Subject: 200 A outdoor panel for new houses

We supply wholesalers who sell to house builders. We need an outdoor main breaker load center: a rainproof panel for an outside wall that takes a 120/240 V, 60 Hz, three-wire, 200 A service, protects it with its own main breaker and feeds 32 one-inch breaker spaces. We expect 60,000 a year.

One electrician hangs it on four 6 mm screws. It should weigh 20 kg at most and stay within 1,050 mm high, 420 wide and 170 deep, with door and lock in any position short of swinging open. Feeders, up to 4/0 copper or 250 kcmil compact aluminium, come from above through a bolt-on 2 in rain hub (63 mm opening, four M5 screws on a 68 mm square), or through knockouts of 1/2 to 2-1/2 in. Without a hub the top must be closed.

The plug-in breakers are 25.4 mm wide, 78 long and 58 high to the shoulder, and grip a 3 mm blade. Fit three 20 A single-pole and one 30 A two-pole. We want at least 50 landings for neutral and ground wires, 14 to 4 AWG.

The main must carry 200 A continuously, trip by 270 A at 25 °C, and open at once on a short circuit; the supply can deliver 22 kA. It must open even if the handle is held, show that it has tripped, and never rest at OFF over welded contacts. No handle push above 80 N.

The door takes an 8 mm padlock and a 100 N downward pull. A wired breaker must stand a 50 N tug, and an unused space a 50 N push. Weather runs from -25 to 40 °C, with driving rain. UL 67 and Type 3R apply.

Ex-works cost should be under $130 without branch breakers. The maker is a general switchgear works with machining, moulding, welding, presswork, winding and finishing, and suppliers of castings, forgings, extrusions, electronics and standard hardware.

**Design reasoning**

**What the service asks of the panel**

- Each leg carries 200 A. I keep copper below 3.5 A/mm² at its weakest section: at the contact arm's pin, (14 − 4.1) × 6 = 59 mm² gives 3.4 A/mm².
- Two of UL 67's distances shape the layout: 178 mm of bending room at the feeder lugs, and 12.7 mm from live parts to earthed metal.
- The door weighs about 1.9 kg (395 × 905 × 2 mm of aluminium), or 19 N with its hinge leaves. With the 100 N pull its latch sees 119 N; I use 150 N.
- Rain, a held handle and a welded contact are normal cases here.

**Fitting 32 breakers and a feeder bend into the height**

1. *Two columns.* One column needs 32 × 25.4 = 813 mm. With a 164 mm main breaker and 178 mm of bend that makes 1,155 mm, over the limit. Two columns of 16 take 406 mm. The main sits above them, next to the hub, and its lugs have 179.5 mm to the top.

2. *Sixteen stabs on two buses.* Each stab serves a breaker on either side. Stabs alternate between the legs, so neighbours in a column give 240 V. Separate stabs would add sixteen pieces and sixteen joints, so the cost aim decides for stabs folded from the bar itself. Each bar is 26 × 3 mm copper. At a screw hole 21 × 3 = 63 mm² remains: 200 / 63 = 3.2 A/mm². Aluminium is cheaper but needs about 1.6 times the section, and the blade thickness and pitch leave no room for it at the 15 mm stab necks.

3. *A moulded base holds the live parts off the steel.* Its deck puts the bars 22 mm from the back; the earthed rails stand 20 mm outside them. Opposite legs come within 4.4 mm at the stab feet, so a 19 mm high fence winds between them. It also helps carry the breakers.

4. *Aluminium for the neutrals.* There is room here for section. Two identical 12 × 20 mm bars give 64 landings. The weakest section, at the bonding hole, is (12 − 7.5) × 20 = 90 mm², or 2.2 A/mm². A copper tie bar joins them; taking it out separates ground from neutral.

**Keeping rain out without a seal**

5. *A door that drops before it swings.* A gasketed door needs 2.5 m of seal per panel, 150 km a year, and the seal ages. Instead the door's top edge stands 19.8 mm up behind the hood's lip. It drops 24 mm along its hinge pins, clears the lip, then swings past 180° to rest on the wall. Hood skirts lap the walls and the bottom drains.

6. *One slide is latch, door support and lock.* Its 3 mm tongue passes through the door's skin and carries it. The load acts 26 mm ahead of the front rivet: 150 × 26 / 55 mm³ = 71 MPa. Pulled out 16 mm, it shows a 9 mm padlock hole. Two tabs of the bottom wall keep the lifted door from being pulled off the tongue.

**A main breaker that doesn't trust the hand**

7. *Over-centre toggle.* With a handle linked rigidly to the contacts, they would part only as fast as the hand moves. Here two springs pull the toggle's knee toward a pin in the handle, and the contacts snap when that pin crosses the upper link's line. If they have welded, the knee stays forward and the springs turn the handle back to ON. The open gap is 12.6 mm at the tips' nearest edges.

8. *A released cradle makes it trip-free.* The upper link hangs on a cradle held by a catch. When the catch lets go, the cradle falls 21° and a fixed pin folds the toggle, wherever the handle is. The handle then stands 10° from ON in a 33° throw.

9. *Bimetal and magnet.* Electronics would need current transformers and a supply, against the cost aim. A manganin heater of 0.25 mΩ gives 200² × 0.00025 = 10 W per pole. The bimetal beside it moves 0.038 mm/K, so 3.4 mm at the 90 K setting. A yoke round the heater pulls an armature on a short circuit. Both turn one trip bar, so both poles open.

10. *Arc kept from lugs and operator.* Six notched steel plates per pole split the arc. Gas leaves sideways. A cover barrier reaches to 0.6 mm above each line strap and shuts off the lug.

11. *Depth follows the lever.* Its tip swings 100 mm above the deck, 3.5 mm behind the door.

**Making 60,000 a year**

- *Enclosure and dead front:* galvanised coil, 1.5 and 1.2 mm, stamped, folded and powder coated; forms stay clear of bends and threads stay bare. Coated coil costs less than stainless.
- *Door and its leaves:* aluminium 5754, 2 and 1.5 mm, welded together and powder coated. Steel leaves would need rivets, set flush inside to clear the wrapper.
- *Leaves, brackets, latch, rails, frame:* progressive dies, with holes and webs at least as wide as the sheet is thick.
- *Copper:* stamped; buses tinned, straps silvered. The stabs must fit between one another in the flat.
- *Base:* injection moulded glass-filled PBT, parted at the deck, with 1° draft on its walls.
- *Breaker case, cover, handle, crossbar, trip bar:* compression moulded BMC, for arc and heat; no snaps.
- *Neutral bars and lugs:* extruded aluminium, sawn, drilled, tapped, tinned.
- *Cradle:* case-hardened, its latch face ground. *Yoke:* sintered. *Contact tips:* pressed tungsten-copper, silvered and brazed.
- *Links, catch, armatures, arc plates, bimetals:* blanked. *Terminal screws, knee pin, lower hinge pin:* cold headed. *Springs:* wound.
- *Bought:* branch breakers, copper braids, dowel pins, conical washers, spacers, shims, wave washer, plugs, and standard screws, studs, nuts and rivets.

**Order of assembly**

1. Weld up wrapper, bottom, hood, fixed brackets and box leaves, and the door with its own leaves; coat.
2. Rivet the side brackets and latch.
3. Fit line straps, lugs and arc chutes into the breaker case. Build the mechanism in a nest, tripped so that its springs are nearly slack, and lower it in. Screw it from behind, fit the cover, latch, set and plug.
4. Fit buses, rails, neutral bars, tie bar and main breaker to the base.
5. Screw this interior into the box with the bonding screw; plug in the breakers.
6. Fit the dead front, hang the door on its pins, fit the hub cap.
7. On site, with the dead front off and the feeders clamped, the electrician pushes two plugs, which come in a bag, into the main's key holes.

**Check against the brief**

| Target | Verdict |
|---|---|
| 1,050 × 420 × 170 mm | Met: 929 high with the door dropped, 380 over the hinges, 152 from wall to pulled-out latch |
| 20 kg | Not yet shown: 19.6 kg as drawn, thanks to the aluminium door, which costs more. In 1.5 mm steel it would weigh 4.2 kg instead of 1.9 kg, and the panel 19.6 − 1.9 + 4.2 = 21.9 kg. The wrapper is about 6.3 kg; 1.2 mm sheet there would save 1.3 kg, still not enough, and I keep the stiffness. Sheet tolerance can use up the 0.4 kg left, so a finished panel must be weighed; if it is over, the wrapper must go to 1.2 mm after all |
| 32 spaces; 50 landings | Met: 32, with the three 20 A and the one 30 A breaker fitted, and 64, whose 6.5 mm holes take 4 AWG (5.9 mm) |
| Feeders, hub, knockouts, wall screws | Met: 179.5 mm of bending room; 16.5 mm lug bores for 13.4 mm cable; 63 mm opening, capped until a hub is fitted; 7 mm wall holes; knockouts in each size from 1/2 to 2-1/2 in. The left one in the back is there for 1-1/4 in, which no other knockout takes |
| Carry 200 A, trip by 270 A at 25 °C | To be tested; estimated trip near 240 A, but 215 A at 40 °C |
| Short circuit, 22 kA | To be tested; magnetic trip estimated near 5 times rating through both poles, 10 through one |
| Trip-free, trip shown, no false OFF | Provided by the linkage; to be tested with welded tips |
| Handle 80 N | To be tested; estimated 57 N to reset |
| Padlock 8 mm | Met: 9 mm hole |
| Door pull 100 N | Latch 71 MPa, where its steel yields at about 140; flex of the bottom wall to be tested. At the open door's free edge the pull puts 70 N on each aluminium leaf: 70 × 8 / 12 mm³ = 47 MPa, against 80 for soft 5754 |
| Breaker tug 50 N | Rail hook 81 MPa loaded at its tip, also against about 140; jaw grip to be tested |
| 50 N on an unused space | To be tested; twist-outs hang on 3 mm ties, and two ribs spread the push |
| UL 67, Type 3R | To be tested |
| $130 | Not costed, which must be done before release; folded stabs, no gasket, coated coil and shared neutral bars serve it |

Weak spots:

- The bimetal has no ambient compensation. With an estimated 65 K rise at 200 A, a panel set at 25 °C trips at 200 × √(140/65) = 294 A at −25 °C and 200 × √(75/65) = 215 A at 40 °C. Another 10 K inside the closed box would bring that down to 200 A, so the trip bar needs a compensating bimetal, which isn't in the model yet.
- The branch breakers are rated 10 kA, so 22 kA depends on a tested series rating with the main. Failing that, the branches must be 22 kA types.
- Bus screws end 12 mm from the back and neutral-bar screws 10 mm, in blind holes. Both are under 12.7 mm, so they rely on the solid moulding there: the bosses reach 16 mm below the deck's face and the holes 13 mm, which leaves 3 mm. The 12.7 mm applies through air and over surfaces, not through solid insulation.
- Tungsten-copper oxidises once its silver wears, so contact heating after endurance is to be tested.
- The door must be lifted and latched by hand, and the line lugs stay live with the main off. The breaker's cover encloses them, and push-in plugs close its two 10 mm key holes, flush to clear the dead front; through an open hole a tool could touch a live screw while branches are wired. This depends on the electrician, who must push the plugs in once the feeders are clamped. The hazard stays open until the cover gets captive shutters there.

design.py (build123d, millimetres) builds the pieces and their assembly, and ends with product, the parts list, where each made piece names the folder of its shop programs. Its other words: bodies: what moves as one, the first standing still; joins: how the copies of a body hold; joints: a tree, each at 0 in the pose drawn; after: joints that move first; holds_by: the pair that keeps a setting, or hand, or load; flexible: thin and springy; stops: copies that meet at the end of a range; loops: pins that close a linkage; followers: pushed along until they touch; springs: their two ends; order: each copy with the way it comes from, and how far; show: about six seconds of the product at work; stands: false if it is held, hung or bolted down; mounted: what a wall, door or bench holds; slings: cloth or cord fast to two bodies; yearly: how many are made in a year; spec: the ratings, loads, sizes and flows of such a product; turn: leaves its place by turning; aside: pushed off its place meanwhile; tools: tool points with their payload. Part 1 of 2:

FILE: design.py
"""Outdoor main breaker load center: 120/240 V, 200 A, 32 spaces, rainproof (Type 3R)."""
from math import atan2, cos, degrees, radians, sin, tan

from build123d import *


# Enclosure: x from the middle, y from the outside of the back, z from the underside
T = 1.5  # steel sheet, and its inside bend radius
BEND, SEAM = 2 * T, 0.3  # outside radius; gap where two flanges meet
RELIEF = BEND + 0.5  # at a folded corner
BOX_W, BOX_D, BOX_H = 362, 126, 887.5
INNER = BOX_W / 2 - T
LAP = 16  # weld and door flanges
HOOD_W, HOOD_D, LIP, SKIRT = 378, 133, 22.5, 37
NOTCH_Y, NOTCH_STEP = -107.5, 9.5  # the skirt is cut back where the door swings
HUB_Y, HUB_PITCH = -44.5, 68
HUB_D, RIM_D, RIM_H = 63, 67, 4.4  # seat of a bolt-on 2 in rain hub
CAP_W, CAP_R, CAP_T = 87, 10, 1.2
DOOR_W, DOOR_Y, DOOR_Z, DOOR_T = 368, -129, -6.5, 2  # aluminium sheet, to save weight
LIFT, DROP, SWING = 1.2, 24, 196
DOOR_NOTCH = 10  # behind the lip; the open door passes under the skirt and comes to rest on the wall
DOOR_DIMPLE = (-177, 602)
PIN_D, PIN_L, PIN_PLAY, PIN_ARM, PIN_HEAD = 4, 78, 0.7, 17, (6.5, 1.2)
PIN_X, PIN_Y, HINGE_TOPS = -DOOR_W / 2 - T - PIN_D / 2, -101.5, (789.5, 211.5)
KNUCKLE, CURL, RAMP = 32.5, 290, 30
HINGE_L = 2 * KNUCKLE + DROP
LEAF_L, LEAF_FROM, LEAF_TO, LEAF_HOLE_Y, LEAF_HOLE_PITCH = 66, 8, 23.5, 15, 26
LATCH_X, SLOT_W = 46, 45
LATCH_Y = DOOR_Y - 2  # its tip, when shut: it must go back 4 before the door drops
LATCH_W, LATCH_L, LATCH_T, LATCH_TAB, LATCH_IN, LATCH_OUT = 42, 93, 3, 12, 6, 16
LATCH_RIVETS, PADLOCK_D = (-102, -82), 9
SHIM_T, WAVE_D, WAVE_BORE, WAVE_T, WAVE_H, WAVE_ROOM = 0.5, 9, 5.3, 0.1, 1.1, 0.7  # shims on the front rivet carry the door; a soft washer on the rear one brakes the latch
SHOULDER_D, LATCH_SHOULDER, TAIL_D, RIVET_HEAD, SET_HEAD = 5, LATCH_T + SHIM_T + WAVE_ROOM, 3.5, (9, 1.5), (5.5, 1.4)
KEEPER_XS, KEEPER_Y, KEEPER_W, KEEPER_H, KEEPER_PLAY = (-10, 140), -121, 12, 8, 0.4  # tabs that hold the lifted door's foot against the box
KO_STEP, DIMPLE_D, DIMPLE_H = 1.2, 4, 0.5  # a knockout is sheared through but for one small tie; the cut has no width and is drawn shut
KO = {0.5: 22.2, 0.75: 28.2, 1: 34.9, 1.25: 44, 1.5: 50.4, 2: 62.7, 2.5: 75.4}  # UL 50 knockouts, by the conduit's trade size in inches
SIDE_KO = (-47.5, 62.5)  # below the buses, level with the tie bar
SIDE_KOS = {-1: 0.5, 1: 2}  # left, inside the rings
KO_RINGS, KO_TIE, KO_TIP = (2.5, 2, 1.5, 1), 6, 0.9  # each ring stays wedged in the next, on one wide tie instead of two small ones
BACK_KOS = [(-120, 45, 1.25), (0, 55, 2), (120, 45, 1)]
BOTTOM_KOS = [(-133, -56, 2.5), (138, -60, 2), (-62, -30, 0.75), (-62, -68, 0.75), *[(x, -30, 0.5) for x in (-27, 5)]]
DRAINS = [(-160, -110), (160, -110)]
LOW_DIMPLES, HIGH_DIMPLES = [(-16.5, 6.5), (-95.5, 6.5)], [(-87, 828.5), (-96, 828.5)]  # they locate what is welded in
WALL_BOSSES, WALL_BOSS_D, WALL_BOSS_H, WALL_HOLE = [(x, z) for x in (-70, 70) for z in (45, 815)], 18, 4.5, 7
COLLAR_H = 1.4  # tapped collars
RIVET_Y, RIVET_Z, RIVET_PITCH = -75.5, 443, 13.4
BRACKET_W, BRACKET_LEG, BRACKET_FLANGE, BRACKET_SCREW = 28, 34, 24, 15
BRACKET_ZS = (RIVET_Z, HIGH_DIMPLES[0][1] + (DIMPLE_D + BRACKET_W) / 2)
BRACKET_XS = (LATCH_X - 20, LATCH_X + 20)  # they hang the latch's load on the dead front

# Interior: x across, y up from the underside, z out from the face of the base's deck
DRAFT, CU = 1, 3  # on mouldings; thickness of copper bars
DECK, DECK_T, RIB_H, RIB_T, ROOT_R = 22, 3, 19, 2.2, 0.8
PITCH, ROW_1 = 25.4, 126  # one-inch plug-in breakers
ROWS = [ROW_1 + i * PITCH for i in range(16)]
STAB_W, STAB_H, FINGER_W = 32, RIB_H + 11, 21  # a neck of 45 mm2 feeds each stab, for 150 A
BUS_IN, BUS_OUT, STUD_Y, BUS_SCREW_YS = 36, 62, 537, (140, 316, 492)
BUS_X = (BUS_IN + BUS_OUT) / 2
HEEL_X, RAIL_X, RAIL_SCREW_X, RAIL_EDGE, HOOK_W, HOOK_Z, HOOK_REACH, HOOK_PLAY = 70, 82, 91, 98, 12, 5, 6.5, 0.3
RAIL_Y, RAIL_L, RAIL_MOUNT, RAIL_FIX = (ROWS[0] + ROWS[-1]) / 2, 406, 190, 80
BAR_X, BAR_W, BAR_H, WIRE_D, WIRE_Z = 118, 12, 20, 6.5, 8.5  # neutral holes for 14 to 4 AWG
TIE_Y, BAR_SCREW_YS, BOND_Y, BAR_LUG_Y = 85, (112, 520), 498, 548
BAR_HOLE, BOND_HOLE = 5.5, 7.5  # the holes leave room for the base's shrinkage
TERMINAL_YS, TERMINAL_POINT = [130 + 11 * i for i in range(2 * len(ROWS))], (3.5, 2.5)  # the point reaches the hole's floor before the head seats
TERMINAL_L, TERMINAL_HEAD, DRIVE, DRIVE_DEPTH, DRIVE_SLOT, BACKED_OUT = 16, (8.5, 3.5), 2.8, 2.5, 1.2, 7.8
ARM_X, DECK_X, SEAT_X, SEAT_TOP = 130, 103, 71, 716  # the base: arms under the neutral bars, deck, seat of the main
BASE_ARMS = ((100, 130), (405, 435), (485, 535))
PILOT, PILOT_DEPTH, BOSS_D = 3.3, 13, 8.5  # for 4.2 thread-forming screws
STRAP_W, LUG_L, LUG_FLOOR, LUG_KEY, LUG_SCREW_PROUD = 24, 24, 11, 2, 1.5
WASHER_D, WASHER_T = 14, 1.5  # conical, at every bolted joint that carries current
LINE_LUG = dict(w=31, h=39, bore=16.5, screw=16, seat=STRAP_W)  # to 4/0 copper or 250 kcmil compact aluminium, which bend in the 178 under the hood
NEUTRAL_LUG = dict(w=26, h=39, bore=16.5, screw=16, seat=BAR_W)
GROUND_LUG = dict(w=18, h=31, bore=10.5, screw=10, seat=BAR_W)  # to 1/0 AWG
BRANCH_L, BRANCH_H, NOSE_X, NOSE_L, TOGGLE_Z, TOGGLE_R, TOGGLE_TILT = 80, 58, 38, 46, 57, 7, 23
JAW_H, JAW_T = 16, 0.8
BRANCH_X, CENTRE_STOP = 2, (3.2, 1.5, 4)  # a breaker's inner end, and the stops between the two columns
SINGLES, DOUBLE = ROWS[-3:], ROWS[-2:]

# Main breaker: x across, y up from its load end, z out from its back
MAIN_Y, MAIN_W, MAIN_L, SPLIT, MAIN_H = 550, 132, 164, 66, RIB_H + BRANCH_H
WALL, FLOOR, ROOF_T = 4, CU, 3.5
POLE_W, BAY_W, POLE_END = 34, 48, 159.5
POLE_X, PARTITION_X = (BAY_W + POLE_W) / 2 + WALL, (BAY_W + WALL) / 2
POLES = (-POLE_X, POLE_X)
ROOMS = ((BAY_W, 4.5, 139), (33, 143, POLE_END))  # between the poles, width, from and to: mechanism, mounting screw
GUIDE_Y, GUIDE_Z, MAIN_SCREW_Y, POST = 39, 31, 151, 10  # the cradle never leaves the slot in the guide wall
COVER_SCREWS = [(x, y) for y in (GUIDE_Y - 2, MAIN_SCREW_Y) for x in (-22, 22)]
BARRIER_Y, LUG_Y, TONGUE_T, TONGUE_GAP = 130.5, 146, 5, 0.6  # a solid barrier shuts the lugs off from the arc
VENT_Y, VENT_W, VENT_Z = 122, 8, 12  # the gas leaves sideways, into the gutters
STRAP_Z = FLOOR + CU
CABLE_D, CABLE_Z = 20, STRAP_Z + LUG_FLOOR + LINE_LUG["bore"] / 2  # the end wall closes round each cable: UL 67 service barrier
EAR_W, EAR_L, EAR_PITCH, LOAD_EAR_Y, LINE_EAR_Y = 31, 14, 18, 8, 126.5  # each strap is screwed from behind, clear of the arc
CUP_D = 21  # under the lugs; they stand in the base

# Contacts: points are (y, z) from the crossbar's axis
PIVOT_Y, PIVOT_Z, SHAFT_D = 64, 26, 12
OPENING, WIPE, BLOW_OPEN = 24, 2.5, 12  # angles; a short circuit lifts the arms against their springs before the latch lets go
ARM_T, ARM_H, ARM_REACH, ARM_TAIL = 6, 14, 36, 18
HOLDER_W, HOLDER_BACK, HOLDER_TOP, HEEL = 18, 13, 13.5, 16
DOWEL_HOLE, ARM_DOWEL, CRANK_DOWEL, LONG_DOWEL = PIN_D + 0.1, 24, 35, 45  # slip fits; the pins are too long to walk out between the walls
TIP_L, TIP_T = 10, 2
CONTACT_SEAT = (12, 6)
CONTACT_SPRING = dict(wire=1.6, outer=11.5, active_coils=4, free_length=21, fitted_length=15)  # 34 N at the tips
CHUTE_Y, CHUTE_L, CHUTE_W, CHUTE_TAB, STAKE_W, STAKE_L = 106, 22, 26, 8, 9.5, 1
PLATE_ZS = [8.5 + 3.3 * i for i in range(6)]

# Over-centre toggle: two springs pull its knee toward a pin in the handle. The contacts snap over when that pin crosses
# the upper link's line; if they have welded, the knee stays forward and the springs turn the handle back to on
CRANK, KNEE, HIP, CRADLE_AT, HANDLE_AT = Vector(30, -15), Vector(34, 2), Vector(41, 27), Vector(45, -11), Vector(26.5, 5)
HANDLE_Y, HANDLE_Z = PIVOT_Y + HANDLE_AT.X, PIVOT_Z + HANDLE_AT.Y
LEVER_TILT, THROW, TRIPPED = 18, 33, 10  # handle: lean when on, turn to off and to where a trip leaves it; a push of 1 degree beyond off relatches
FOLD, FALL, FOLD_TRIPPED = 35.1, 21, 30.4  # turn of the upper link to off; of the released cradle, and of the link then
KICKER_AT, KICK = Vector(41.2, -2.5), 9  # as the cradle falls, this pin of the frame holds the lower link back and folds the toggle so far
SPRING_AT = HANDLE_AT + Vector(0, 45).rotate(Axis.Z, -47)
RESET_AT, HORN_LEAN = HANDLE_AT + Vector(0, 36).rotate(Axis.Z, -27), 24  # this pin of the handle meets the cradle's horn
HANDLE_PINS = [(at - HANDLE_AT).rotate(Axis.Z, LEVER_TILT) for at in (SPRING_AT, RESET_AT)]
HANDLE_W, LEG_T, TRUNNION_D, SHROUD_R, SHROUD_T, SHROUD_ARC, LEVER_W, LEVER_T, LEVER_L = 39.4, 3, 5, 52.5, 2.5, 46, 12, 6, 69
LEVER_REACH = LEVER_L * sin(radians(LEVER_TILT)) + LEVER_T / 2 * cos(radians(LEVER_TILT))  # at each end its flank stands square to the cover
HUMP_R, ESCUTCHEON = SHROUD_R + 3.5, (55, 64)
FRAME_W, FRAME_T, FRAME_FROM, FRAME_TO, FRAME_H = 44, 2, 82, 131, 35
CRADLE_T, CRADLE_PIN_D, SLEEVE_L, EYE_R, HUB_R, CRANK_W = 2.5, 6, 18.5, 5, 6.5, 9
FORK = CRADLE_T + 0.3  # between the two upper links
KNEE_PIN_L, SPRING_X, GROOVE_D, GROOVE_W = 28, 10, 3.2, 1.9
TOGGLE_WIRE = 1.7  # each spring pulls 90 N when on, 120 N as it snaps over and 10 N when tripped
TOGGLE_SPRING = dict(wire=TOGGLE_WIRE, outer=10.3, active_coils=14, free_length=38, fitted_length=(SPRING_AT - KNEE).length + (PIN_D + GROOVE_D) / 2 + TOGGLE_WIRE)
FRAME_SCREWS = [(x, 105) for x in (-10, 10)]
STRAP_SCREWS = [(x + s * EAR_PITCH / 2, y) for y in (LINE_EAR_Y, LOAD_EAR_Y) for x in POLES for s in (-1, 1)]

# Trip unit: heights from the trip bar's axis
TRIP_Y, TRIP_Z, TRIP_TURN, JOURNAL_D, TRIP_WEB, TRIP_RIVET, TRIP_RIVET_PITCH = 13, 26, 7, 7, 3.5, 3, 10
PLATE_W, SILL, BITE, WINDOW, CATCH_SPRING_DROP, TRIP_TAB = 22, 14, 0.8, 8, 12, 16
ARMATURE_T, SETTING_RISE, SETTING_L, SETTING_OUT, PLUG_D, PLUG_L = 3, 34, 10, 3.5, 10, 4  # the screws are set through the cover to trip at 1.2 times the rated current
CATCH_RIVETS, ARMATURE_RIVETS, HEATER_RIVETS = ([(s * TRIP_RIVET_PITCH / 2, z) for s in (-1, 1)] for z in (-TRIP_RIVET, TRIP_RIVET, 0))
BIMETAL_T, BIMETAL_GAP = 1, 0.5  # high-deflection strip: 0.038 a kelvin at the screw, so it trips at a rise of 90 K
BIMETAL_Y = TRIP_Y + ARMATURE_T + SETTING_OUT + BIMETAL_GAP
HEATER_Y, HEATER_W, HEATER_H, HEATER_FOOT = BIMETAL_Y + BIMETAL_T, 20, 45, 18  # it carries the pole's current: 0.25 milliohm, 10 W at 200 A
YOKE_DROP, YOKE_W, YOKE_H, YOKE_T = 8.5, 31, 10, 4  # round the heater; it pulls the armature in at 5 to 10 times the rated current
HEATER_RIVET_Z = TRIP_Z - YOKE_DROP - STRAP_Z
YOKE_FACE = TRIP_Y + ARMATURE_T / cos(radians(TRIP_TURN)) + (YOKE_DROP + YOKE_H / 2) * tan(radians(TRIP_TURN))
BRAID_W, BRAID_T, BRAID_LAP, BRAID_LAYERS, TAPE_T = 24, 5.5, 12, 10, 0.5
BRAID_R = (PIVOT_Y - ARM_TAIL - HEATER_Y - CU) / 2
CATCH_SPRING = dict(wire=0.6, outer=6, active_coils=7, free_length=16.5, fitted_length=11)
CATCH_SPRING_Y = TRIP_Y + CATCH_SPRING["fitted_length"]

FRONT_Y = -(T + DECK + MAIN_H + 0.5)  # back of the dead front
FRONT_W, FRONT_T, FRONT_GAP, FRONT_FLANGE, SLIT, TWIST_TIE = 355, 1.2, 3.5, 12, 1.6, 3
FRONT_RIB, FRONT_RIB_ZS = dict(l=196, w=10, r=4, h=4), (RAIL_Y - 104, RAIL_Y + 104)  # between the columns; they spread a push over many ties
WINDOW_X = NOSE_X + 0.3  # in the middle of a breaker's play
FRONT_SCREWS = [(s * (INNER - BRACKET_SCREW), z) for z in BRACKET_ZS for s in (-1, 1)] + [(x, T + BRACKET_SCREW) for x in BRACKET_XS]
HUB_SCREWS = [(i * HUB_PITCH / 2, HUB_Y + j * HUB_PITCH / 2) for i in (-1, 1) for j in (-1, 1)]
MOUNTS = [(i * RAIL_SCREW_X, RAIL_Y + j * RAIL_MOUNT) for i in (-1, 1) for j in (-1, 1)]
RAIL_SCREWS = [(i * RAIL_SCREW_X, RAIL_Y + j * RAIL_FIX) for i in (-1, 1) for j in (-1, 1)]
BUS_SCREWS = [(s * BUS_X, y) for s in (-1, 1) for y in BUS_SCREW_YS]
BAR_SCREWS = [(s * BAR_X, y) for s in (-1, 1) for y in BAR_SCREW_YS]
PAN_HEADS = {4: (8, 3.1), 4.2: (8, 3.5), 5: (9.5, 3.7), 6: (12, 4.6)}
UP, DOWN = (Align.CENTER, Align.CENTER, Align.MIN), (Align.CENTER, Align.CENTER, Align.MAX)


# Features that several pieces share
def block(x, y, z):
    """A box between two values on each axis."""
    with BuildPart() as part:
        with Locations((sum(x) / 2, sum(y) / 2, sum(z) / 2)):
            Box(*(abs(b - a) for a, b in (x, y, z)))
    return part.part


def folded(plane, points, length, t=T):
    """Sheet folded along a centre line, extruded from the plane."""
    with BuildPart() as part:
        with BuildSketch(plane):
            with BuildLine():
                FilletPolyline(*points, radius=1.5 * t)
            trace(line_width=t)
        extrude(amount=length, dir=plane.z_dir)
    return part.part


def drafted(w, l, h, r=1.5):
    """A moulded block on z = 0 that narrows toward z = h."""
    with BuildPart() as part:
        with BuildSketch(Plane.XY if h > 0 else -Plane.XY):
            RectangleRounded(w, l, r)
        extrude(amount=abs(h), taper=DRAFT)
    return part.part


def peg(d, h):
    """A moulded peg or cored hole on z = 0 that narrows toward z = h."""
    with BuildPart(Plane.XY if h > 0 else -Plane.XY) as part:
        Cone(d / 2, d / 2 - abs(h) * tan(radians(0.6 * DRAFT)), abs(h), align=UP)
    return part.part


def open_slot(d, h):
    """A round seat, and the drafted slot that leads up from it."""
    mouth = d / 2 + h * tan(radians(DRAFT))
    with BuildSketch() as slot:
        Circle(d / 2)
        Polygon((-d / 2, 0), (d / 2, 0), (mouth, h), (-mouth, h), align=None)
    return slot.sketch


def half_shear(d, h, t=T):
    """A disc sheared part way up through the sheet under z = 0."""
    Cylinder(d / 2, h, align=UP)
    with Locations((0, 0, -t)):
        Cylinder(d / 2, h, align=UP, mode=Mode.SUBTRACT)


def emboss(d, h, hole):
    """A pierced boss with walls at 45 degrees, raised from the sheet under z = 0."""
    Cone(d / 2 + h, d / 2, h, align=UP)
    with Locations((0, 0, -T)):
        Cone(d / 2 + h, d / 2, h, align=UP, mode=Mode.SUBTRACT)
    Cylinder(hole / 2, h, align=UP, mode=Mode.SUBTRACT)


def collar(thread):
    """A tapped collar, drawn up from the sheet under z = 0."""
    Cylinder((thread + T) / 2, COLLAR_H, align=UP)
    Cylinder(thread / 2, 2 * T, mode=Mode.SUBTRACT)


# Enclosure
def make_wrapper(rings=KO_RINGS):
    x, top = BOX_W / 2 - T / 2, BOX_H - T / 2
    with BuildPart() as wrapper:
        add(folded(Plane.XY, [(-x, -BOX_D), (-x, -T / 2), (x, -T / 2), (x, -BOX_D)], BOX_H - BEND - T))
        for s, size in SIDE_KOS.items():
            add(folded(Plane.XZ.offset(2 * BEND), [(s * x, top - LAP), (s * x, top), (s * (x - LAP), top)], BOX_D - 2 * BEND))  # carries the hood
            place = Plane((s * INNER, *SIDE_KO), x_dir=(0, 1, 0), z_dir=(-s, 0, 0)).location
            for i, r in enumerate(KO[ring_size] / 2 for ring_size in rings if s < 0):  # sheared, and tipped in and out by turns about staggered ties
                with Locations(place):
                    Cylinder(r, 3 * T, mode=Mode.SUBTRACT)
                place *= Pos(0, r) * Rot(KO_TIP if i % 2 else -KO_TIP, 0, 0) * Pos(0, -r) * Rot(0, 0, -90)
                with Locations(place):
                    Cylinder(r + 0.04, T, align=DOWN)
            with Locations(place):
                half_shear(KO[size], KO_STEP)
            with Locations(*[Plane((s * INNER, *at), z_dir=(-s, 0, 0)) for at in LOW_DIMPLES + HIGH_DIMPLES]):
                half_shear(DIMPLE_D, DIMPLE_H)
        with Locations(Plane.YZ), Locations((RIVET_Y, RIVET_Z)), GridLocations(0, RIVET_PITCH, 1, 2):
            Hole(2.05)
        with Locations(Plane.XZ.offset(T)):
            for u, v, size in BACK_KOS:
                with Locations((u, v)):
                    half_shear(KO[size], KO_STEP)
            with Locations(*MOUNTS):
                collar(5)
            with Locations((-BAR_X, BOND_Y)):
                collar(6)
        with Locations(*[Plane((u, 0, v), z_dir=(0, 1, 0)) for u, v in WALL_BOSSES]):
            emboss(WALL_BOSS_D, WALL_BOSS_H, WALL_HOLE)
    return wrapper.part


def make_bottom():
    x = INNER - T / 2
    with BuildPart() as bottom:
        add(folded(Plane.XZ.offset(2 * BEND), [(-x, LAP), (-x, T / 2), (x, T / 2), (x, LAP)], BOX_D - 2 * BEND))
        add(folded(Plane.YZ.offset(3 * T - INNER), [(-1.5 * T, LAP), (-1.5 * T, T / 2), (-LAP, T / 2)], 2 * INNER - 6 * T))
        for y, z in LOW_DIMPLES:
            add(block((-INNER, INNER), (y - 2.2, y + 2.2), (z - DIMPLE_D / 2, LAP)), mode=Mode.SUBTRACT)
        with Locations(*[(u, KEEPER_Y) for u in KEEPER_XS]):
            add(block((-KEEPER_W / 2 - 2, KEEPER_W / 2 + 2), (-LAP, RELIEF + 0.5), (0, T)), mode=Mode.SUBTRACT)
            add(folded(Plane.YZ.offset(-KEEPER_W / 2), [(2 * BEND, T / 2), (T / 2, T / 2), (T / 2, -KEEPER_H)], KEEPER_W))
        fillet(bottom.edges().filter_by(Axis.Y).group_by(Axis.Z)[0], 2)
        for u, v, size in BOTTOM_KOS:
            with Locations((u, v, T)):
                half_shear(KO[size], KO_STEP)
        with Locations(*DRAINS):
            Hole(3)
        with Locations(*[(LATCH_X, y) for y in LATCH_RIVETS]):
            Hole(TAIL_D / 2 + 0.05)
    return bottom.part


def make_hood():
    x, front = HOOD_W / 2 - T / 2, T - HOOD_D
    top, lip, skirt = -BEND, T - LIP, T - SKIRT
    with BuildPart() as hood:
        add(folded(Plane.YZ.offset(RELIEF - HOOD_W / 2), [(T / 2, skirt), (T / 2, T / 2), (front + T / 2, T / 2), (front + T / 2, lip)], HOOD_W - 2 * RELIEF))
        add(folded(Plane.XZ.offset(RELIEF - T), [(-x, lip), (-x, T / 2), (x, T / 2), (x, lip)], HOOD_D - 2 * RELIEF))
        with BuildSketch(Plane.YZ.offset(-x), Plane.YZ.offset(x)):
            Polygon((front + T + SEAM, top), (front + T + SEAM, lip), (NOTCH_Y, lip), (NOTCH_Y, skirt + NOTCH_STEP),
                    (NOTCH_Y + NOTCH_STEP, skirt), (-SEAM, skirt), (-SEAM, top), align=None)
        extrude(amount=T / 2, both=True)
        for y, z in ((front, lip), (0, skirt)):  # lip and rear skirt close the corners
            add(block((-HOOD_W / 2, HOOD_W / 2), (y, y + T), (z, top)))
        with Locations((0, HUB_Y, T)):
            emboss(RIM_D, RIM_H, HUB_D)
        with Locations(*[(*at, T) for at in HUB_SCREWS]):
            collar(5)
    return hood.part


def cap_form(inset):
    """The cap's outside, or with an inset its inside."""
    with BuildPart() as form:
        with BuildSketch():
            RectangleRounded(CAP_W - 2 * inset, CAP_W - 2 * inset, CAP_R - inset)
        extrude(amount=RIM_H + CAP_T - inset)
        fillet(form.edges().group_by(Axis.Z)[-1], 3 * CAP_T - inset)
    return form.part


def make_hub_cap():
    with BuildPart() as cap:
        add(cap_form(0))
        add(cap_form(CAP_T), mode=Mode.SUBTRACT)
        with GridLocations(HUB_PITCH, HUB_PITCH, 2, 2):
            Hole(2.75)
    return cap.part


def make_door():
    t, relief = DOOR_T, 2 * DOOR_T + 0.5
    left, right, y, z = (t - DOOR_W) / 2, (t + DOOR_W) / 2 - T, t / 2, DOOR_Z + t / 2  # the free side stands further out, to clear the box as it swings
    with BuildPart() as door:
        add(folded(Plane.XY.offset(DOOR_Z + relief), [(left, LAP), (left, y), (right, y), (right, LAP)], BOX_H - LIFT - DOOR_Z - relief, t))
        add(block((-DOOR_W / 2, DOOR_NOTCH - DOOR_W / 2), (0, LAP), (BOX_H - SKIRT + DROP, BOX_H)), mode=Mode.SUBTRACT)
        add(folded(Plane.YZ.offset(relief - DOOR_W / 2), [(y, LAP), (y, z), (LAP, z)], DOOR_W + t - T - 2 * relief, t))
        with Locations((left, 0), (right, 0)):
            add(block((-t / 2, t / 2), (3 * t, LAP), (DOOR_Z, 0)))
        add(block((LATCH_X - SLOT_W / 2, LATCH_X + SLOT_W / 2), (0, 3 * T), (DOOR_Z, 0)), mode=Mode.SUBTRACT)
        with Locations(*[(u, KEEPER_Y - DOOR_Y) for u in KEEPER_XS]):  # the keepers enter even with the door pushed hard against the box
            add(block((-KEEPER_W / 2 - 2, KEEPER_W / 2 + 2), (DOOR_Y + t + BOX_D - KEEPER_PLAY, T + KEEPER_PLAY), (DOOR_Z, 0)), mode=Mode.SUBTRACT)
        with Locations(Plane((DOOR_DIMPLE[0], t, DOOR_DIMPLE[1]), z_dir=(0, 1, 0))):
            half_shear(DIMPLE_D, DIMPLE_H, t)
    return door.part


def leaf(bore, stand_off, ramp):
    """A hinge leaf about its pin, with the knuckle at its lower end."""
    r, x, a = (bore + T) / 2, stand_off - T / 2, radians(ramp)
    start = (r * cos(a), -r * sin(a))
    with BuildPart() as part:
        with BuildSketch():
            with BuildLine():
                CenterArc((0, 0), r, -ramp, -CURL)
                if ramp:
                    FilletPolyline(start, (x, (x * cos(a) - r) / sin(a)), (x, LEAF_TO), radius=1.5 * T)
                else:
                    Line(start, (x, LEAF_TO))
            trace(line_width=T)
        extrude(amount=KNUCKLE, dir=(0, 0, 1))
        add(block((stand_off - T, stand_off), (LEAF_FROM, LEAF_TO), (0, LEAF_L)))
        fillet(part.edges().filter_by(Axis.X).group_by(Axis.Y)[-1], 1.5)
        with BuildSketch(Plane.YZ):
            with Locations((LEAF_HOLE_Y, LEAF_L / 2)), GridLocations(0, LEAF_HOLE_PITCH, 1, 2):
                Circle(1.6)  # for the pins of the welding jig
        extrude(amount=stand_off, mode=Mode.SUBTRACT)
    return part.part


def make_door_leaf():
    return leaf(PIN_D, -PIN_X - DOOR_W / 2, 0)


def make_box_leaf():
    return leaf(PIN_D + PIN_PLAY, -PIN_X - BOX_W / 2, RAMP)


def make_upper_pin():
    with BuildPart() as pin:
        with BuildLine():
            FilletPolyline((0, 0, -PIN_L), (0, 0, PIN_D), (0, -PIN_ARM, PIN_D), radius=PIN_D)
        with BuildSketch(Plane.XY.offset(-PIN_L)):
            Circle(PIN_D / 2)
        sweep()
    return pin.part


def make_lower_pin():
    with BuildPart() as pin:
        Cylinder(PIN_D / 2, PIN_L, align=DOWN)
        chamfer(pin.edges().sort_by(Axis.Z)[0], 0.5)
        Cylinder(PIN_HEAD[0] / 2, PIN_HEAD[1], align=UP)
    return pin.part


def make_latch():
    front, rear = (y - LATCH_Y for y in LATCH_RIVETS)
    with BuildPart() as latch:
        add(folded(Plane.YZ.offset(-LATCH_W / 2), [(0, -LATCH_T / 2), (LATCH_L, -LATCH_T / 2), (LATCH_L, -LATCH_TAB)], LATCH_W, LATCH_T))
        fillet(latch.edges().filter_by(Axis.Z).group_by(Axis.Y)[0], 4)
        with BuildSketch():
            with Locations((0, PADLOCK_D)):
                Circle(PADLOCK_D / 2)
            with Locations((0, (front - LATCH_IN + rear + LATCH_OUT) / 2)):
                SlotOverall(rear - front + LATCH_IN + LATCH_OUT + SHOULDER_D, SHOULDER_D + 0.2, rotation=90)
        extrude(amount=-LATCH_T, mode=Mode.SUBTRACT)
    return latch.part


def make_latch_rivet():
    with BuildPart() as rivet:
        Cylinder(SHOULDER_D / 2, LATCH_SHOULDER, align=DOWN)
        Cylinder(TAIL_D / 2, T, align=UP)
        with Locations((0, 0, -LATCH_SHOULDER)):
            Cylinder(RIVET_HEAD[0] / 2, RIVET_HEAD[1], align=DOWN)
        with Locations((0, 0, T)):
            Cylinder(SET_HEAD[0] / 2, SET_HEAD[1], align=UP)
    return rivet.part


def make_bracket():
    with BuildPart() as bracket:
        add(folded(Plane.XY.offset(-BRACKET_W / 2), [(T / 2, BRACKET_LEG), (T / 2, T / 2), (BRACKET_FLANGE, T / 2)], BRACKET_W))
        with Locations(Plane((BRACKET_SCREW, T, 0), z_dir=(0, 1, 0))):
            collar(5)
        with BuildSketch(Plane.YZ):
            with Locations((RIVET_Y - FRONT_Y, 0)), GridLocations(0, RIVET_PITCH, 1, 2):
                Circle(2.05)
        extrude(amount=T, mode=Mode.SUBTRACT)
    return bracket.part


def make_dead_front():
    x = FRONT_W / 2 - FRONT_T / 2
    with BuildPart() as front:
        add(folded(Plane.XY.offset(FRONT_GAP), [(-x, -FRONT_FLANGE), (-x, -FRONT_T / 2), (x, -FRONT_T / 2), (x, -FRONT_FLANGE)], BOX_H - 2 * FRONT_GAP, FRONT_T))
        with BuildSketch(Plane.XZ):
            for column, used in ((-WINDOW_X, SINGLES), (WINDOW_X, DOUBLE)):
                with Locations((column, RAIL_Y)), GridLocations(0, PITCH, 1, len(ROWS) + 1):  # slits leave each twist-out on two ties
                    Rectangle(NOSE_L, SLIT)
                    with GridLocations(NOSE_L, 0, 2, 1):
                        Rectangle(SLIT, PITCH - TWIST_TIE)
                with Locations((column, sum(used) / len(used))):
                    Rectangle(NOSE_L + SLIT, len(used) * PITCH)
            with Locations((0, RAIL_Y)):
                Rectangle(FRONT_W, len(ROWS) * PITCH + SLIT, mode=Mode.INTERSECT)
            with Locations((0, MAIN_Y + HANDLE_Y)):
                RectangleRounded(ESCUTCHEON[0] + 2, ESCUTCHEON[1] + 2, 2)
            with Locations(*FRONT_SCREWS):
                Circle(3)
        extrude(amount=FRONT_T, mode=Mode.SUBTRACT)
        l, w, r, h = FRONT_RIB.values()
        for level, mode in ((FRONT_T, Mode.ADD), (0, Mode.SUBTRACT)):
            with BuildSketch(Plane.XZ.offset(level)), Locations(*[(0, z) for z in FRONT_RIB_ZS]):
                RectangleRounded(w + 2 * h, l + 2 * h, r + h)
            extrude(amount=h, taper=45, mode=mode)
    return front.part


# Interior
def make_base():
    arms = [corner for a, b in BASE_ARMS for corner in ((DECK_X, a), (ARM_X, a), (ARM_X, b), (DECK_X, b))]
    half = [*arms[1:-1], (SEAT_X, BASE_ARMS[-1][1]), (SEAT_X, SEAT_TOP)]
    fence_x, finger_y = (STAB_W / 2 + BUS_IN) / 2, (CU - FINGER_W) / 2
    screws = BUS_SCREWS + RAIL_SCREWS + BAR_SCREWS + [(0, MAIN_Y + MAIN_SCREW_Y)]
    with BuildSketch() as outline:
        Polygon(*half, *[(-x, y) for x, y in reversed(half)], align=None)
        fillet(outline.vertices(), 5)
    with BuildPart() as base:
        with BuildSketch(Plane((0, 0, 0), x_dir=(-1, 0, 0), z_dir=(0, 0, -1))):
            add(outline.sketch)
        extrude(amount=DECK, taper=DRAFT)
        with BuildSketch(Plane.XY.offset(-DECK)):
            add(outline.sketch)
            offset(amount=-RIB_T)
        extrude(amount=DECK - DECK_T, taper=DRAFT, mode=Mode.SUBTRACT)
        with BuildSketch():  # a fence winds between the stabs; it and two ribs carry the breakers
            with Locations((0, RAIL_Y + finger_y)), GridLocations(0, PITCH, 1, len(ROWS) + 1):
                Rectangle(2 * fence_x + RIB_T, RIB_T)
            with Locations(*[(fence_x if i % 2 else -fence_x, y + finger_y) for i, y in enumerate(ROWS)]):
                Rectangle(RIB_T, PITCH)
            with Locations((-HEEL_X, RAIL_Y), (HEEL_X, RAIL_Y)):
                Rectangle(RIB_T, RAIL_L + 10)
            fillet(vertices(), 1)
        extrude(amount=RIB_H, taper=DRAFT)
        with Locations((0, RAIL_Y, -DECK_T)):  # takes the push of plugging in
            add(drafted(RIB_T, RAIL_L, DECK_T - DECK, 0.8))
        with Locations(*[(*at, -DECK_T) for at in screws]):
            add(peg(BOSS_D, -PILOT_DEPTH))
        with Locations(*screws):
            add(peg(PILOT, -PILOT_DEPTH), mode=Mode.SUBTRACT)
        with Locations(*MOUNTS, (-BAR_X, BOND_Y)):
            add(peg(13.5, -DECK))
            add(peg(8.6, -DECK), mode=Mode.SUBTRACT)
        under, over = base.faces().filter_by(Plane.XY).sort_by(SortBy.AREA)[-2:].sort_by(Axis.Z)
        fillet([*under.edges(), *[e for wire in over.inner_wires() for e in wire.edges() if not e.is_closed]], ROOT_R)
        with Locations((0, RAIL_Y + finger_y + PITCH / 2, RIB_H)), GridLocations(0, PITCH, 1, len(ROWS)):
            add(drafted(*CENTRE_STOP, 0.4))
        with Locations((0, MAIN_Y)):
            with Locations(*STRAP_SCREWS, *FRAME_SCREWS):
                add(peg(PAN_HEADS[4][0] + 1.5, -DECK_T), mode=Mode.SUBTRACT)
            with Locations(*[(x, LUG_Y) for x in POLES]):
                add(peg(CUP_D + 0.6, -DECK_T), mode=Mode.SUBTRACT)
    return base.part


def bus(side, rows):
    with BuildPart() as part:
        with BuildSketch():
            with Locations((side * BUS_X, STUD_Y)):
                Rectangle(BUS_OUT - BUS_IN, STUD_Y - ROW_1 + FINGER_W - CU / 2, align=(Align.CENTER, Align.MAX))
            with Locations((side * POLE_X, STUD_Y)):
                Rectangle(2 * (BUS_OUT - POLE_X), STRAP_W)
            with Locations(*[(side * BUS_IN / 2, y + CU / 2 - FINGER_W) for y in rows]):
                Rectangle(BUS_IN, FINGER_W - 2 * CU, align=(Align.CENTER, Align.MIN))
            fillet([v for v in vertices() if abs(v.X) > STAB_W / 2], CU)
        extrude(amount=CU)
        with Locations(*[(0, y) for y in rows]):
            add(folded(Plane.YZ.offset(-STAB_W / 2), [(CU / 2 - FINGER_W, CU / 2), (0, CU / 2), (0, STAB_H)], STAB_W, CU))
        chamfer(part.edges().filter_by(Axis.Y).group_by(Axis.Z)[-1], CU)
        with Locations(*[(side * BUS_X, y) for y in BUS_SCREW_YS]):
            Hole(2.5)
        with Locations((side * POLE_X, STUD_Y)):
            Hole(3)
    return part.part


def make_left_bus():
    return bus(-1, ROWS[1::2])


def make_right_bus():
    return bus(1, ROWS[::2])


def make_rail():
    x, z = RAIL_X + T / 2, RIB_H + HOOK_Z + HOOK_PLAY + T / 2
    with BuildPart() as rail:
        add(folded(Plane.XZ.offset(-RAIL_L / 2), [(RAIL_EDGE, T / 2), (x, T / 2), (x, RIB_H)], RAIL_L))
        with GridLocations(0, PITCH, 1, len(ROWS)):
            add(folded(Plane.XZ.offset(-HOOK_W / 2), [(x, RIB_H), (x, z), (RAIL_X - HOOK_REACH, z)], HOOK_W))
        for y, d in ((RAIL_MOUNT, 6.6), (RAIL_FIX, 5.5)):
            with Locations((RAIL_SCREW_X, -y), (RAIL_SCREW_X, y)):
                Hole(d / 2)
    return rail.part


def make_neutral_bar():
    with BuildPart() as bar:
        add(block((-BAR_W / 2, BAR_W / 2), (TIE_Y - STRAP_W / 2, BAR_LUG_Y + LUG_L / 2), (0, BAR_H)))
        with BuildSketch(Plane.YZ):
            with Locations(*[(y, WIRE_Z) for y in TERMINAL_YS]):
                Circle(WIRE_D / 2)
        extrude(amount=BAR_W, both=True, mode=Mode.SUBTRACT)
        with Locations(*[(0, y, BAR_H) for y in TERMINAL_YS]):
            Hole(3, BAR_H - WIRE_Z)
        for d, ys in ((6, [TIE_Y]), (BAR_HOLE, BAR_SCREW_YS), (BOND_HOLE, [BOND_Y]), (6.6, [BAR_LUG_Y])):
            with Locations(*[(0, y) for y in ys]):
                Hole(d / 2)
    return bar.part


def make_terminal_screw():
    (d, h), (point_d, point_l) = TERMINAL_HEAD, TERMINAL_POINT
    with BuildPart() as screw:
        Cylinder(3, TERMINAL_L - point_l, align=DOWN)
        with Locations((0, 0, -TERMINAL_L)):
            Cone(point_d / 2, point_d / 2 + 0.6, point_l, align=UP)
        Cylinder(d / 2, h, align=UP)
        chamfer(screw.edges().sort_by(Axis.Z)[-1], 0.5)
        with Locations((0, 0, h)):  # square socket and slot
            Box(DRIVE, DRIVE, DRIVE_DEPTH, align=DOWN, mode=Mode.SUBTRACT)
            Box(d, DRIVE_SLOT, DRIVE_SLOT, align=DOWN, mode=Mode.SUBTRACT)
    return screw.part


def flat_bar(start, end, holes, ear_y=None):
    """A copper strap along y, with holes as {y: diameter}, and two ears that are tapped M4."""
    with BuildPart() as part:
        with BuildSketch():
            with Locations((0, (start + end) / 2)):
                RectangleRounded(STRAP_W, end - start, 2)
            if ear_y:
                with Locations((0, ear_y)):
                    RectangleRounded(EAR_W, EAR_L, 2)
                    with GridLocations(EAR_PITCH, 0, 2, 1):
                        Circle(2, mode=Mode.SUBTRACT)
            for y, d in holes.items():
                with Locations((0, y)):
                    Circle(d / 2, mode=Mode.SUBTRACT)
        extrude(amount=CU)
    return part.part


def make_tie_bar():
    return flat_bar(-BAR_X - STRAP_W / 2, BAR_X + STRAP_W / 2, {-BAR_X: 6.6, BAR_X: 6.6})


def lug(w, h, bore, screw, seat):
    """A set-screw lug; its groove straddles the bar, so that it can't turn."""
    with BuildPart() as part:
        with BuildSketch(Plane.XZ):
            with Locations((0, (h - LUG_KEY) / 2)):
                Rectangle(w, h + LUG_KEY)
            Rectangle(seat + 0.4, LUG_KEY, align=(Align.CENTER, Align.MAX), mode=Mode.SUBTRACT)
            fillet([v for v in vertices() if abs(v.Y) > 1], 0.8)
            with Locations((0, LUG_FLOOR + bore / 2)):
                Circle(bore / 2, mode=Mode.SUBTRACT)
        extrude(amount=LUG_L / 2, both=True)
        with Locations((0, 0, h)):
            Hole(screw / 2, h - LUG_FLOOR - bore / 2)
            Hole(3)
    return part.part


def make_line_lug():
    return lug(**LINE_LUG)


def make_neutral_lug():
    return lug(**NEUTRAL_LUG)


def make_ground_lug():
    return lug(**GROUND_LUG)


# Main breaker
def make_main_case():
    deep = FLOOR - SPLIT
    heel = Vector(-HEEL, -ARM_H / 2).rotate(Axis.Z, OPENING) + (PIVOT_Y, PIVOT_Z)
    with BuildPart() as case:
        with Locations((0, MAIN_L / 2, SPLIT)):
            add(drafted(MAIN_W, MAIN_L, -SPLIT, 3))
        with Locations(*[(x, 0, SPLIT) for x in POLES]):
            add(drafted(POLE_W, 2 * POLE_END, deep), mode=Mode.SUBTRACT)
        for w, a, b in ROOMS:
            with Locations((0, (a + b) / 2, SPLIT)):
                add(drafted(w, b - a, deep, 3), mode=Mode.SUBTRACT)
        with Locations((0, GUIDE_Y, FLOOR)):  # guide wall between two screw posts
            add(drafted(BAY_W, WALL + 1, -deep))
        with Locations(*[(*at, FLOOR) for at in COVER_SCREWS[:2]]):
            add(drafted(POST + 2, POST + 2, -deep))
        with Locations(*[(x, BARRIER_Y, SPLIT) for x in POLES]):  # grooves for the barriers
            add(drafted(POLE_W + 3, TONGUE_T + 0.4, deep), mode=Mode.SUBTRACT)
        with BuildSketch(Plane.YZ):  # bearings in the partitions
            for y, z, d in ((PIVOT_Y, PIVOT_Z, SHAFT_D), (TRIP_Y, TRIP_Z, JOURNAL_D)):
                with Locations((y, z)):
                    add(open_slot(d + 0.25, SPLIT - z))
        extrude(amount=POLE_X, both=True, mode=Mode.SUBTRACT)
        with BuildSketch(*[Plane.YZ.offset(s * MAIN_W / 2) for s in (-1, 1)]), Locations((VENT_Y, VENT_Z)):
            add(open_slot(VENT_W, SPLIT - VENT_Z))
        extrude(amount=2 * WALL, both=True, mode=Mode.SUBTRACT)
        with BuildSketch(Plane.XZ.offset(-MAIN_L)), Locations(*[(x, CABLE_Z) for x in POLES]):
            add(open_slot(CABLE_D, SPLIT - CABLE_Z))
        extrude(amount=2 * WALL, mode=Mode.SUBTRACT)
        with BuildSketch(Plane.XZ.offset(-GUIDE_Y)), Locations((0, GUIDE_Z)):
            add(open_slot(CRADLE_T + 0.7, SPLIT - GUIDE_Z))
        extrude(amount=WALL, both=True, mode=Mode.SUBTRACT)
        with Locations((0, heel.X, FLOOR)):  # the open crossbar stops here
            add(drafted(30, 8, heel.Y - FLOOR))
        with Locations((0, TRIP_Y - TRIP_WEB - 2.9, FLOOR)):  # the trip bar rests against this
            add(drafted(16, 6, TRIP_Z - CATCH_SPRING_DROP - FLOOR))
        with Locations((0, CATCH_SPRING_Y, FLOOR)):  # seat of the catch spring
            add(drafted(14, 8, TRIP_TAB))
        with Locations((0, CATCH_SPRING_Y - 2.9, FLOOR + TRIP_TAB)):
            add(drafted(6.8, 6, TRIP_Z - CATCH_SPRING_DROP - 3.2 - FLOOR - TRIP_TAB, 0.4), mode=Mode.SUBTRACT)
        with Locations(*[(x, CHUTE_Y, FLOOR) for x in POLES]), GridLocations(CHUTE_W + T, 0, 2, 1):
            add(drafted(T + 0.4, CHUTE_L + 0.4, -T, 0.3), mode=Mode.SUBTRACT)
        with Locations(*[(x, LUG_Y) for x in POLES]):
            add(peg(CUP_D, -6.5))
            with Locations((0, 0, FLOOR)):
                add(peg(WASHER_D + 0.6, -6.8), mode=Mode.SUBTRACT)
        with Locations(*[(*at, FLOOR) for at in (*STRAP_SCREWS, *FRAME_SCREWS, (0, MAIN_SCREW_Y))]):
            add(peg(4.6, -FLOOR), mode=Mode.SUBTRACT)
        with Locations(*[(*at, SPLIT) for at in COVER_SCREWS]):
            add(peg(PILOT + 0.2, -PILOT_DEPTH), mode=Mode.SUBTRACT)
    return case.part


def hump(w, r):
    """A barrel about the handle's axis, from the cover's underside up."""
    with BuildPart() as part:
        with Locations((0, HANDLE_Y)):
            add(drafted(w, 2 * r, r))
        with Locations((0, HANDLE_Y, HANDLE_Z - SPLIT)):
            Cylinder(r, MAIN_W, rotation=(0, 90, 0), mode=Mode.INTERSECT)
    return part.part


def handle_room():
    return hump(BAY_W, SHROUD_R + 0.5)


def cover_moulding():
    high = MAIN_H - SPLIT
    roof = high - ROOF_T
    pole_rooms = ((POLE_W, TONGUE_T + 1, BARRIER_Y - 3), (POLE_W, BARRIER_Y + 3, POLE_END))
    with BuildPart() as cover:
        with Locations((0, MAIN_L / 2)):
            add(drafted(MAIN_W, MAIN_L, high, 3))
        add(hump(ESCUTCHEON[0], HUMP_R))
        for x in (0, *POLES):
            for w, a, b in pole_rooms if x else ROOMS:
                with Locations((x, (a + b) / 2)):
                    add(drafted(w, b - a, roof, 3), mode=Mode.SUBTRACT)
        add(handle_room(), mode=Mode.SUBTRACT)
        with Locations(*[(*at, roof) for at in COVER_SCREWS[:2]]):
            add(drafted(POST + 1, POST + 2, -roof))
        for y, w in ((3, POLE_W - 0.5), (BARRIER_Y, POLE_W + 2.5)):  # end walls of the arc chambers
            with Locations(*[(x, y) for x in POLES]):
                add(drafted(w, TONGUE_T, STRAP_Z + TONGUE_GAP - SPLIT))
        with Locations(*[(x, (POLE_END + MAIN_L) / 2) for x in POLES]):  # they close the cable slots
            add(drafted(CABLE_D + 1, WALL, CABLE_Z + CABLE_D / 4 - SPLIT, 0.8))
        with Locations(*[(x, MAIN_L, CABLE_Z - SPLIT) for x in POLES]):
            Cylinder(CABLE_D / 2, 4 * WALL, rotation=(90, 0, 0), mode=Mode.SUBTRACT)
        for y, z, d in ((PIVOT_Y, PIVOT_Z, SHAFT_D), (TRIP_Y, TRIP_Z, JOURNAL_D)):  # they hold crossbar and trip bar down
            with Locations((-PARTITION_X, y), (PARTITION_X, y)):
                add(drafted(WALL - 0.2, d + 1.2, z + 0.3 * d - SPLIT, 0.8))
            with Locations((0, y, z - SPLIT)):
                Cylinder((d + 0.25) / 2, 2 * POLE_X, rotation=(0, 90, 0), mode=Mode.SUBTRACT)
        with Locations((0, HANDLE_Y, HANDLE_Z + HUMP_R - SPLIT)):  # the lever stops at the ends of its slot
            add(drafted(LEVER_W + 2.5, 2 * LEVER_REACH + 0.32, -high, 0.4), mode=Mode.SUBTRACT)
        with Locations(*[(x, LUG_Y, high) for x in POLES], (0, MAIN_SCREW_Y, high)):  # for the key and the screwdriver
            add(peg(PLUG_D + 0.05, -ROOF_T), mode=Mode.SUBTRACT)
        with Locations(*COVER_SCREWS):
            add(peg(4.8, roof), mode=Mode.SUBTRACT)
            with Locations((0, 0, high)):
                add(peg(8.6, -ROOF_T), mode=Mode.SUBTRACT)
    return cover.part


def make_main_cover():
    with BuildPart() as cover:
        add(cover_moulding())
        with Locations(*[(x, 3, TRIP_Z + SETTING_RISE - SPLIT) for x in POLES]):  # key and socket reach the setting screws
            Cylinder(PLUG_D / 2, 2 * TONGUE_T, rotation=(90, 0, 0), mode=Mode.SUBTRACT)
    return cover.part


def make_frame():
    x = (FRAME_W - FRAME_T) / 2
    with BuildPart() as frame:
        add(folded(Plane.XZ.offset(-FRAME_TO), [(-x, FRAME_H), (-x, FRAME_T / 2), (x, FRAME_T / 2), (x, FRAME_H)], FRAME_TO - FRAME_FROM, FRAME_T))
        with BuildSketch(Plane.YZ), Locations((PIVOT_Y, PIVOT_Z - FLOOR)):
            with Locations(HANDLE_AT):  # the springs keep the handle down in this seat
                add(open_slot(TRUNNION_D + 0.2, FRAME_H))
            with Locations(CRADLE_AT):
                Circle(CRADLE_PIN_D / 2 + 0.1)
            with Locations(KICKER_AT):
                Circle(DOWEL_HOLE / 2)
        extrude(amount=FRAME_W, both=True, mode=Mode.SUBTRACT)
        fillet(frame.edges().filter_by(Axis.X).group_by(Axis.Z)[-1], 2)
        with Locations(*FRAME_SCREWS):
            Hole(2)
    return frame.part


def handle_hollow():
    with BuildPart() as hollow:
        with Locations((0, 0, -TRUNNION_D)):
            add(drafted(HANDLE_W - 2 * LEG_T, 3 * SHROUD_R, LEVER_L))
        Cylinder(SHROUD_R - SHROUD_T, HANDLE_W, rotation=(0, 90, 0), mode=Mode.INTERSECT)
    return hollow.part


def handle_moulding():
    """Upright, about its trunnions: two legs carry a shroud that keeps the cover's slot shut."""
    y, z = SHROUD_R * sin(radians(SHROUD_ARC)), SHROUD_R * cos(radians(SHROUD_ARC))
    with BuildPart() as handle:
        add(drafted(HANDLE_W, 3 * SHROUD_R, LEVER_L))
        add(drafted(HANDLE_W, 3 * SHROUD_R, -TRUNNION_D))
        with BuildSketch(Plane.YZ):
            with BuildLine():
                Polyline((-y, z), (-4.5, 0), (-2.5, -4), (2.5, -4), (4.5, 0), (y, z))
                ThreePointArc((y, z), (0, SHROUD_R), (-y, z))
            make_face()
        extrude(amount=HANDLE_W, both=True, mode=Mode.INTERSECT)
        Cylinder(TRUNNION_D / 2, FRAME_W + 1, rotation=(0, 90, 0))
        for drop in (LEVER_L - SHROUD_R + SHROUD_T, 0):
            with BuildSketch(Plane.XY.offset(LEVER_L - drop)):
                RectangleRounded(LEVER_W + 2 * drop * tan(radians(DRAFT)), LEVER_T + 2 * drop * tan(radians(LEVER_TILT)), 1.5)
        loft()
        fillet(handle.edges().group_by(Axis.Z)[-1], 1)
        add(handle_hollow(), mode=Mode.SUBTRACT)
    return handle.part


def make_main_handle():
    with BuildPart() as handle:
        add(handle_moulding())
        with Locations(Plane.YZ), Locations(*HANDLE_PINS):
            Hole(DOWEL_HOLE / 2)
    return handle.part


def arm_pockets():
    """Their roofs stop the arm: behind the pin at the end of its wipe, in front when it is blown open."""
    (y, z), h = CONTACT_SEAT, ARM_H / 2
    with BuildPart() as pockets:
        with Locations(*[(x, y, -h) for x in POLES]):
            add(drafted(ARM_T + 0.8, 60, ARM_H + HOLDER_BACK * tan(radians(WIPE))))
            add(peg(CONTACT_SPRING["outer"] + 1, h + z + CONTACT_SPRING["fitted_length"]))
            with Locations((0, HOLDER_W / 2)):
                add(drafted(ARM_T + 0.8, HOLDER_W, h + z / cos(radians(BLOW_OPEN)) + (y + HOLDER_W / 2) * tan(radians(BLOW_OPEN))))
    return pockets.part

def crank_cheeks(outline):
    """Two drafted cheeks beside the lower link, cut to an outline seen from the side."""
    with BuildPart() as cheeks:
        with Locations((0, CRANK.X)), GridLocations(CRANK_W + CRADLE_T, 0, 2, 1):
            add(drafted(CRANK_W, 2 * CRANK.X, -PIVOT_Z))
        extrude(Plane.YZ * outline, BAY_W, both=True, mode=Mode.INTERSECT)
    return cheeks.part


def crossbar_moulding():
    y, z = CONTACT_SEAT
    with BuildSketch() as crank:
        SlotCenterPoint(CRANK / 2, CRANK, 2 * EYE_R)
    with BuildSketch() as plan:
        with Locations((0, -HEEL)):
            Rectangle(BAY_W - 2.4, HEEL + ARM_H / 2, align=(Align.CENTER, Align.MIN))
        with Locations(*[(x, -HOLDER_BACK) for x in POLES]):
            Rectangle(HOLDER_W, HOLDER_BACK + y + HOLDER_W / 2, align=(Align.CENTER, Align.MIN))
    with BuildPart() as bar:
        extrude(plan.sketch, ARM_H / 2, taper=DRAFT)
        mirror(about=Plane.XY, mode=Mode.REPLACE)
        for face, h in zip(plan.faces().sort_by(Axis.X), (HOLDER_TOP, SHAFT_D / 2 + 0.5, HOLDER_TOP)):
            extrude(face, h, taper=DRAFT)
        with GridLocations(POLE_X + HOLDER_W / 2 + WALL, 0, 2, 1):
            Cylinder(SHAFT_D / 2, HOLDER_W, rotation=(0, 90, 0))
        add(crank_cheeks(crank.sketch))
        with Locations(*[(x, y, HOLDER_TOP) for x in POLES]):
            add(peg(HOLDER_W - 0.6, z + CONTACT_SPRING["fitted_length"] + FLOOR - HOLDER_TOP))
        add(arm_pockets(), mode=Mode.SUBTRACT)
    return bar.part


def make_crossbar():
    with BuildPart() as bar:
        add(crossbar_moulding())
        with Locations(*[(s * (POLE_X - 1), 0) for s in (-1, 1)]):
            Cylinder(DOWEL_HOLE / 2, HOLDER_W + 2, rotation=(0, 90, 0), mode=Mode.SUBTRACT)
        with Locations(Plane.YZ), Locations(CRANK):
            Hole(DOWEL_HOLE / 2)
    return bar.part


def arm_blank():
    h, nose, front, (y, z) = ARM_H / 2, STRAP_Z + 2 * TIP_T - PIVOT_Z, ARM_REACH + TIP_L / 2 + 1, CONTACT_SEAT
    with BuildPart() as arm:
        with BuildSketch():
            Polygon((-ARM_TAIL, -h), (front - 20, -h), (front - TIP_L - 2, nose), (front, nose), (front, nose + 10), (front - 18, z),
                    (h - 1, z), (h - 4, h), (-ARM_TAIL, h), align=None)
            with Locations((y, z)):
                RectangleRounded(5, 9, 2)  # centres the contact spring
            fillet([v for v in vertices() if v.X > front / 2 or v.X < 0], 1)
        extrude(amount=ARM_T / 2, both=True)
    return arm.part


def make_contact_arm():
    with BuildPart() as arm:
        add(arm_blank())
        Hole(DOWEL_HOLE / 2)
    return arm.part


def make_contact_tip():
    with BuildPart() as tip:
        with BuildSketch():
            RectangleRounded(ARM_T, TIP_L, 1)
        extrude(amount=TIP_T)
    return tip.part


def make_line_strap():
    return flat_bar(PIVOT_Y + ARM_REACH - TIP_L / 2 - 2, LUG_Y + LUG_L / 2, {LUG_Y: 6.6}, LINE_EAR_Y)


def make_load_strap():
    stud = STUD_Y - MAIN_Y
    return flat_bar(stud - STRAP_W / 2, HEATER_Y + HEATER_FOOT + 2, {stud: 6.4}, LOAD_EAR_Y)  # lug hole for an M6 stud


def make_cradle(stock=0):
    """Its tail presses up under the catch's sill, where stock is left for grinding; released, its heel lands on the frame."""
    tip, back = TRIP_Y + T - BITE - PIVOT_Y, KNEE.X + EYE_R  # the knee stops on this back edge
    reset = HANDLE_AT + (RESET_AT - HANDLE_AT).rotate(Axis.Z, THROW)
    horn = [reset + Vector(y - PIN_D / 2, z).rotate(Axis.Z, -HORN_LEAN) for y, z in ((0, -14), (0, 4), (-5, 4), (-8, -20))]
    heel = [CRADLE_AT + Vector(y, z + FLOOR + FRAME_T - PIVOT_Z - CRADLE_AT.Y).rotate(Axis.Z, FALL) for y, z in ((12, 0), (21, 0), (21, 6))]
    notch = [(back, KICKER_AT.Y + 2.5), KICKER_AT + (3, 2.5), KICKER_AT + (3, -2), (back, KICKER_AT.Y - 5)]  # clears the kicker pin
    with BuildPart() as cradle:
        with BuildSketch():
            Polygon((tip, SILL + stock), (tip, SILL - 1), (tip + 4, SILL - 6), (CRANK.X, 19), (back, 10), *notch, (back, CRADLE_AT.Y - HUB_R), *heel,
                    CRADLE_AT + (15, 10), HIP + (HUB_R, HUB_R), HIP + (-4, HUB_R), (HIP.X - 10, horn[0].Y), *horn, (tip + 7, SILL + stock), align=None)
            fillet([v for v in vertices() if v.X > tip + 1], 2)
            for at, d in ((HIP, SHOULDER_D), (CRADLE_AT, CRADLE_PIN_D)):
                with Locations(at):
                    Circle(d / 2 + 0.08, mode=Mode.SUBTRACT)
        extrude(amount=CRADLE_T / 2, both=True)
    return cradle.part
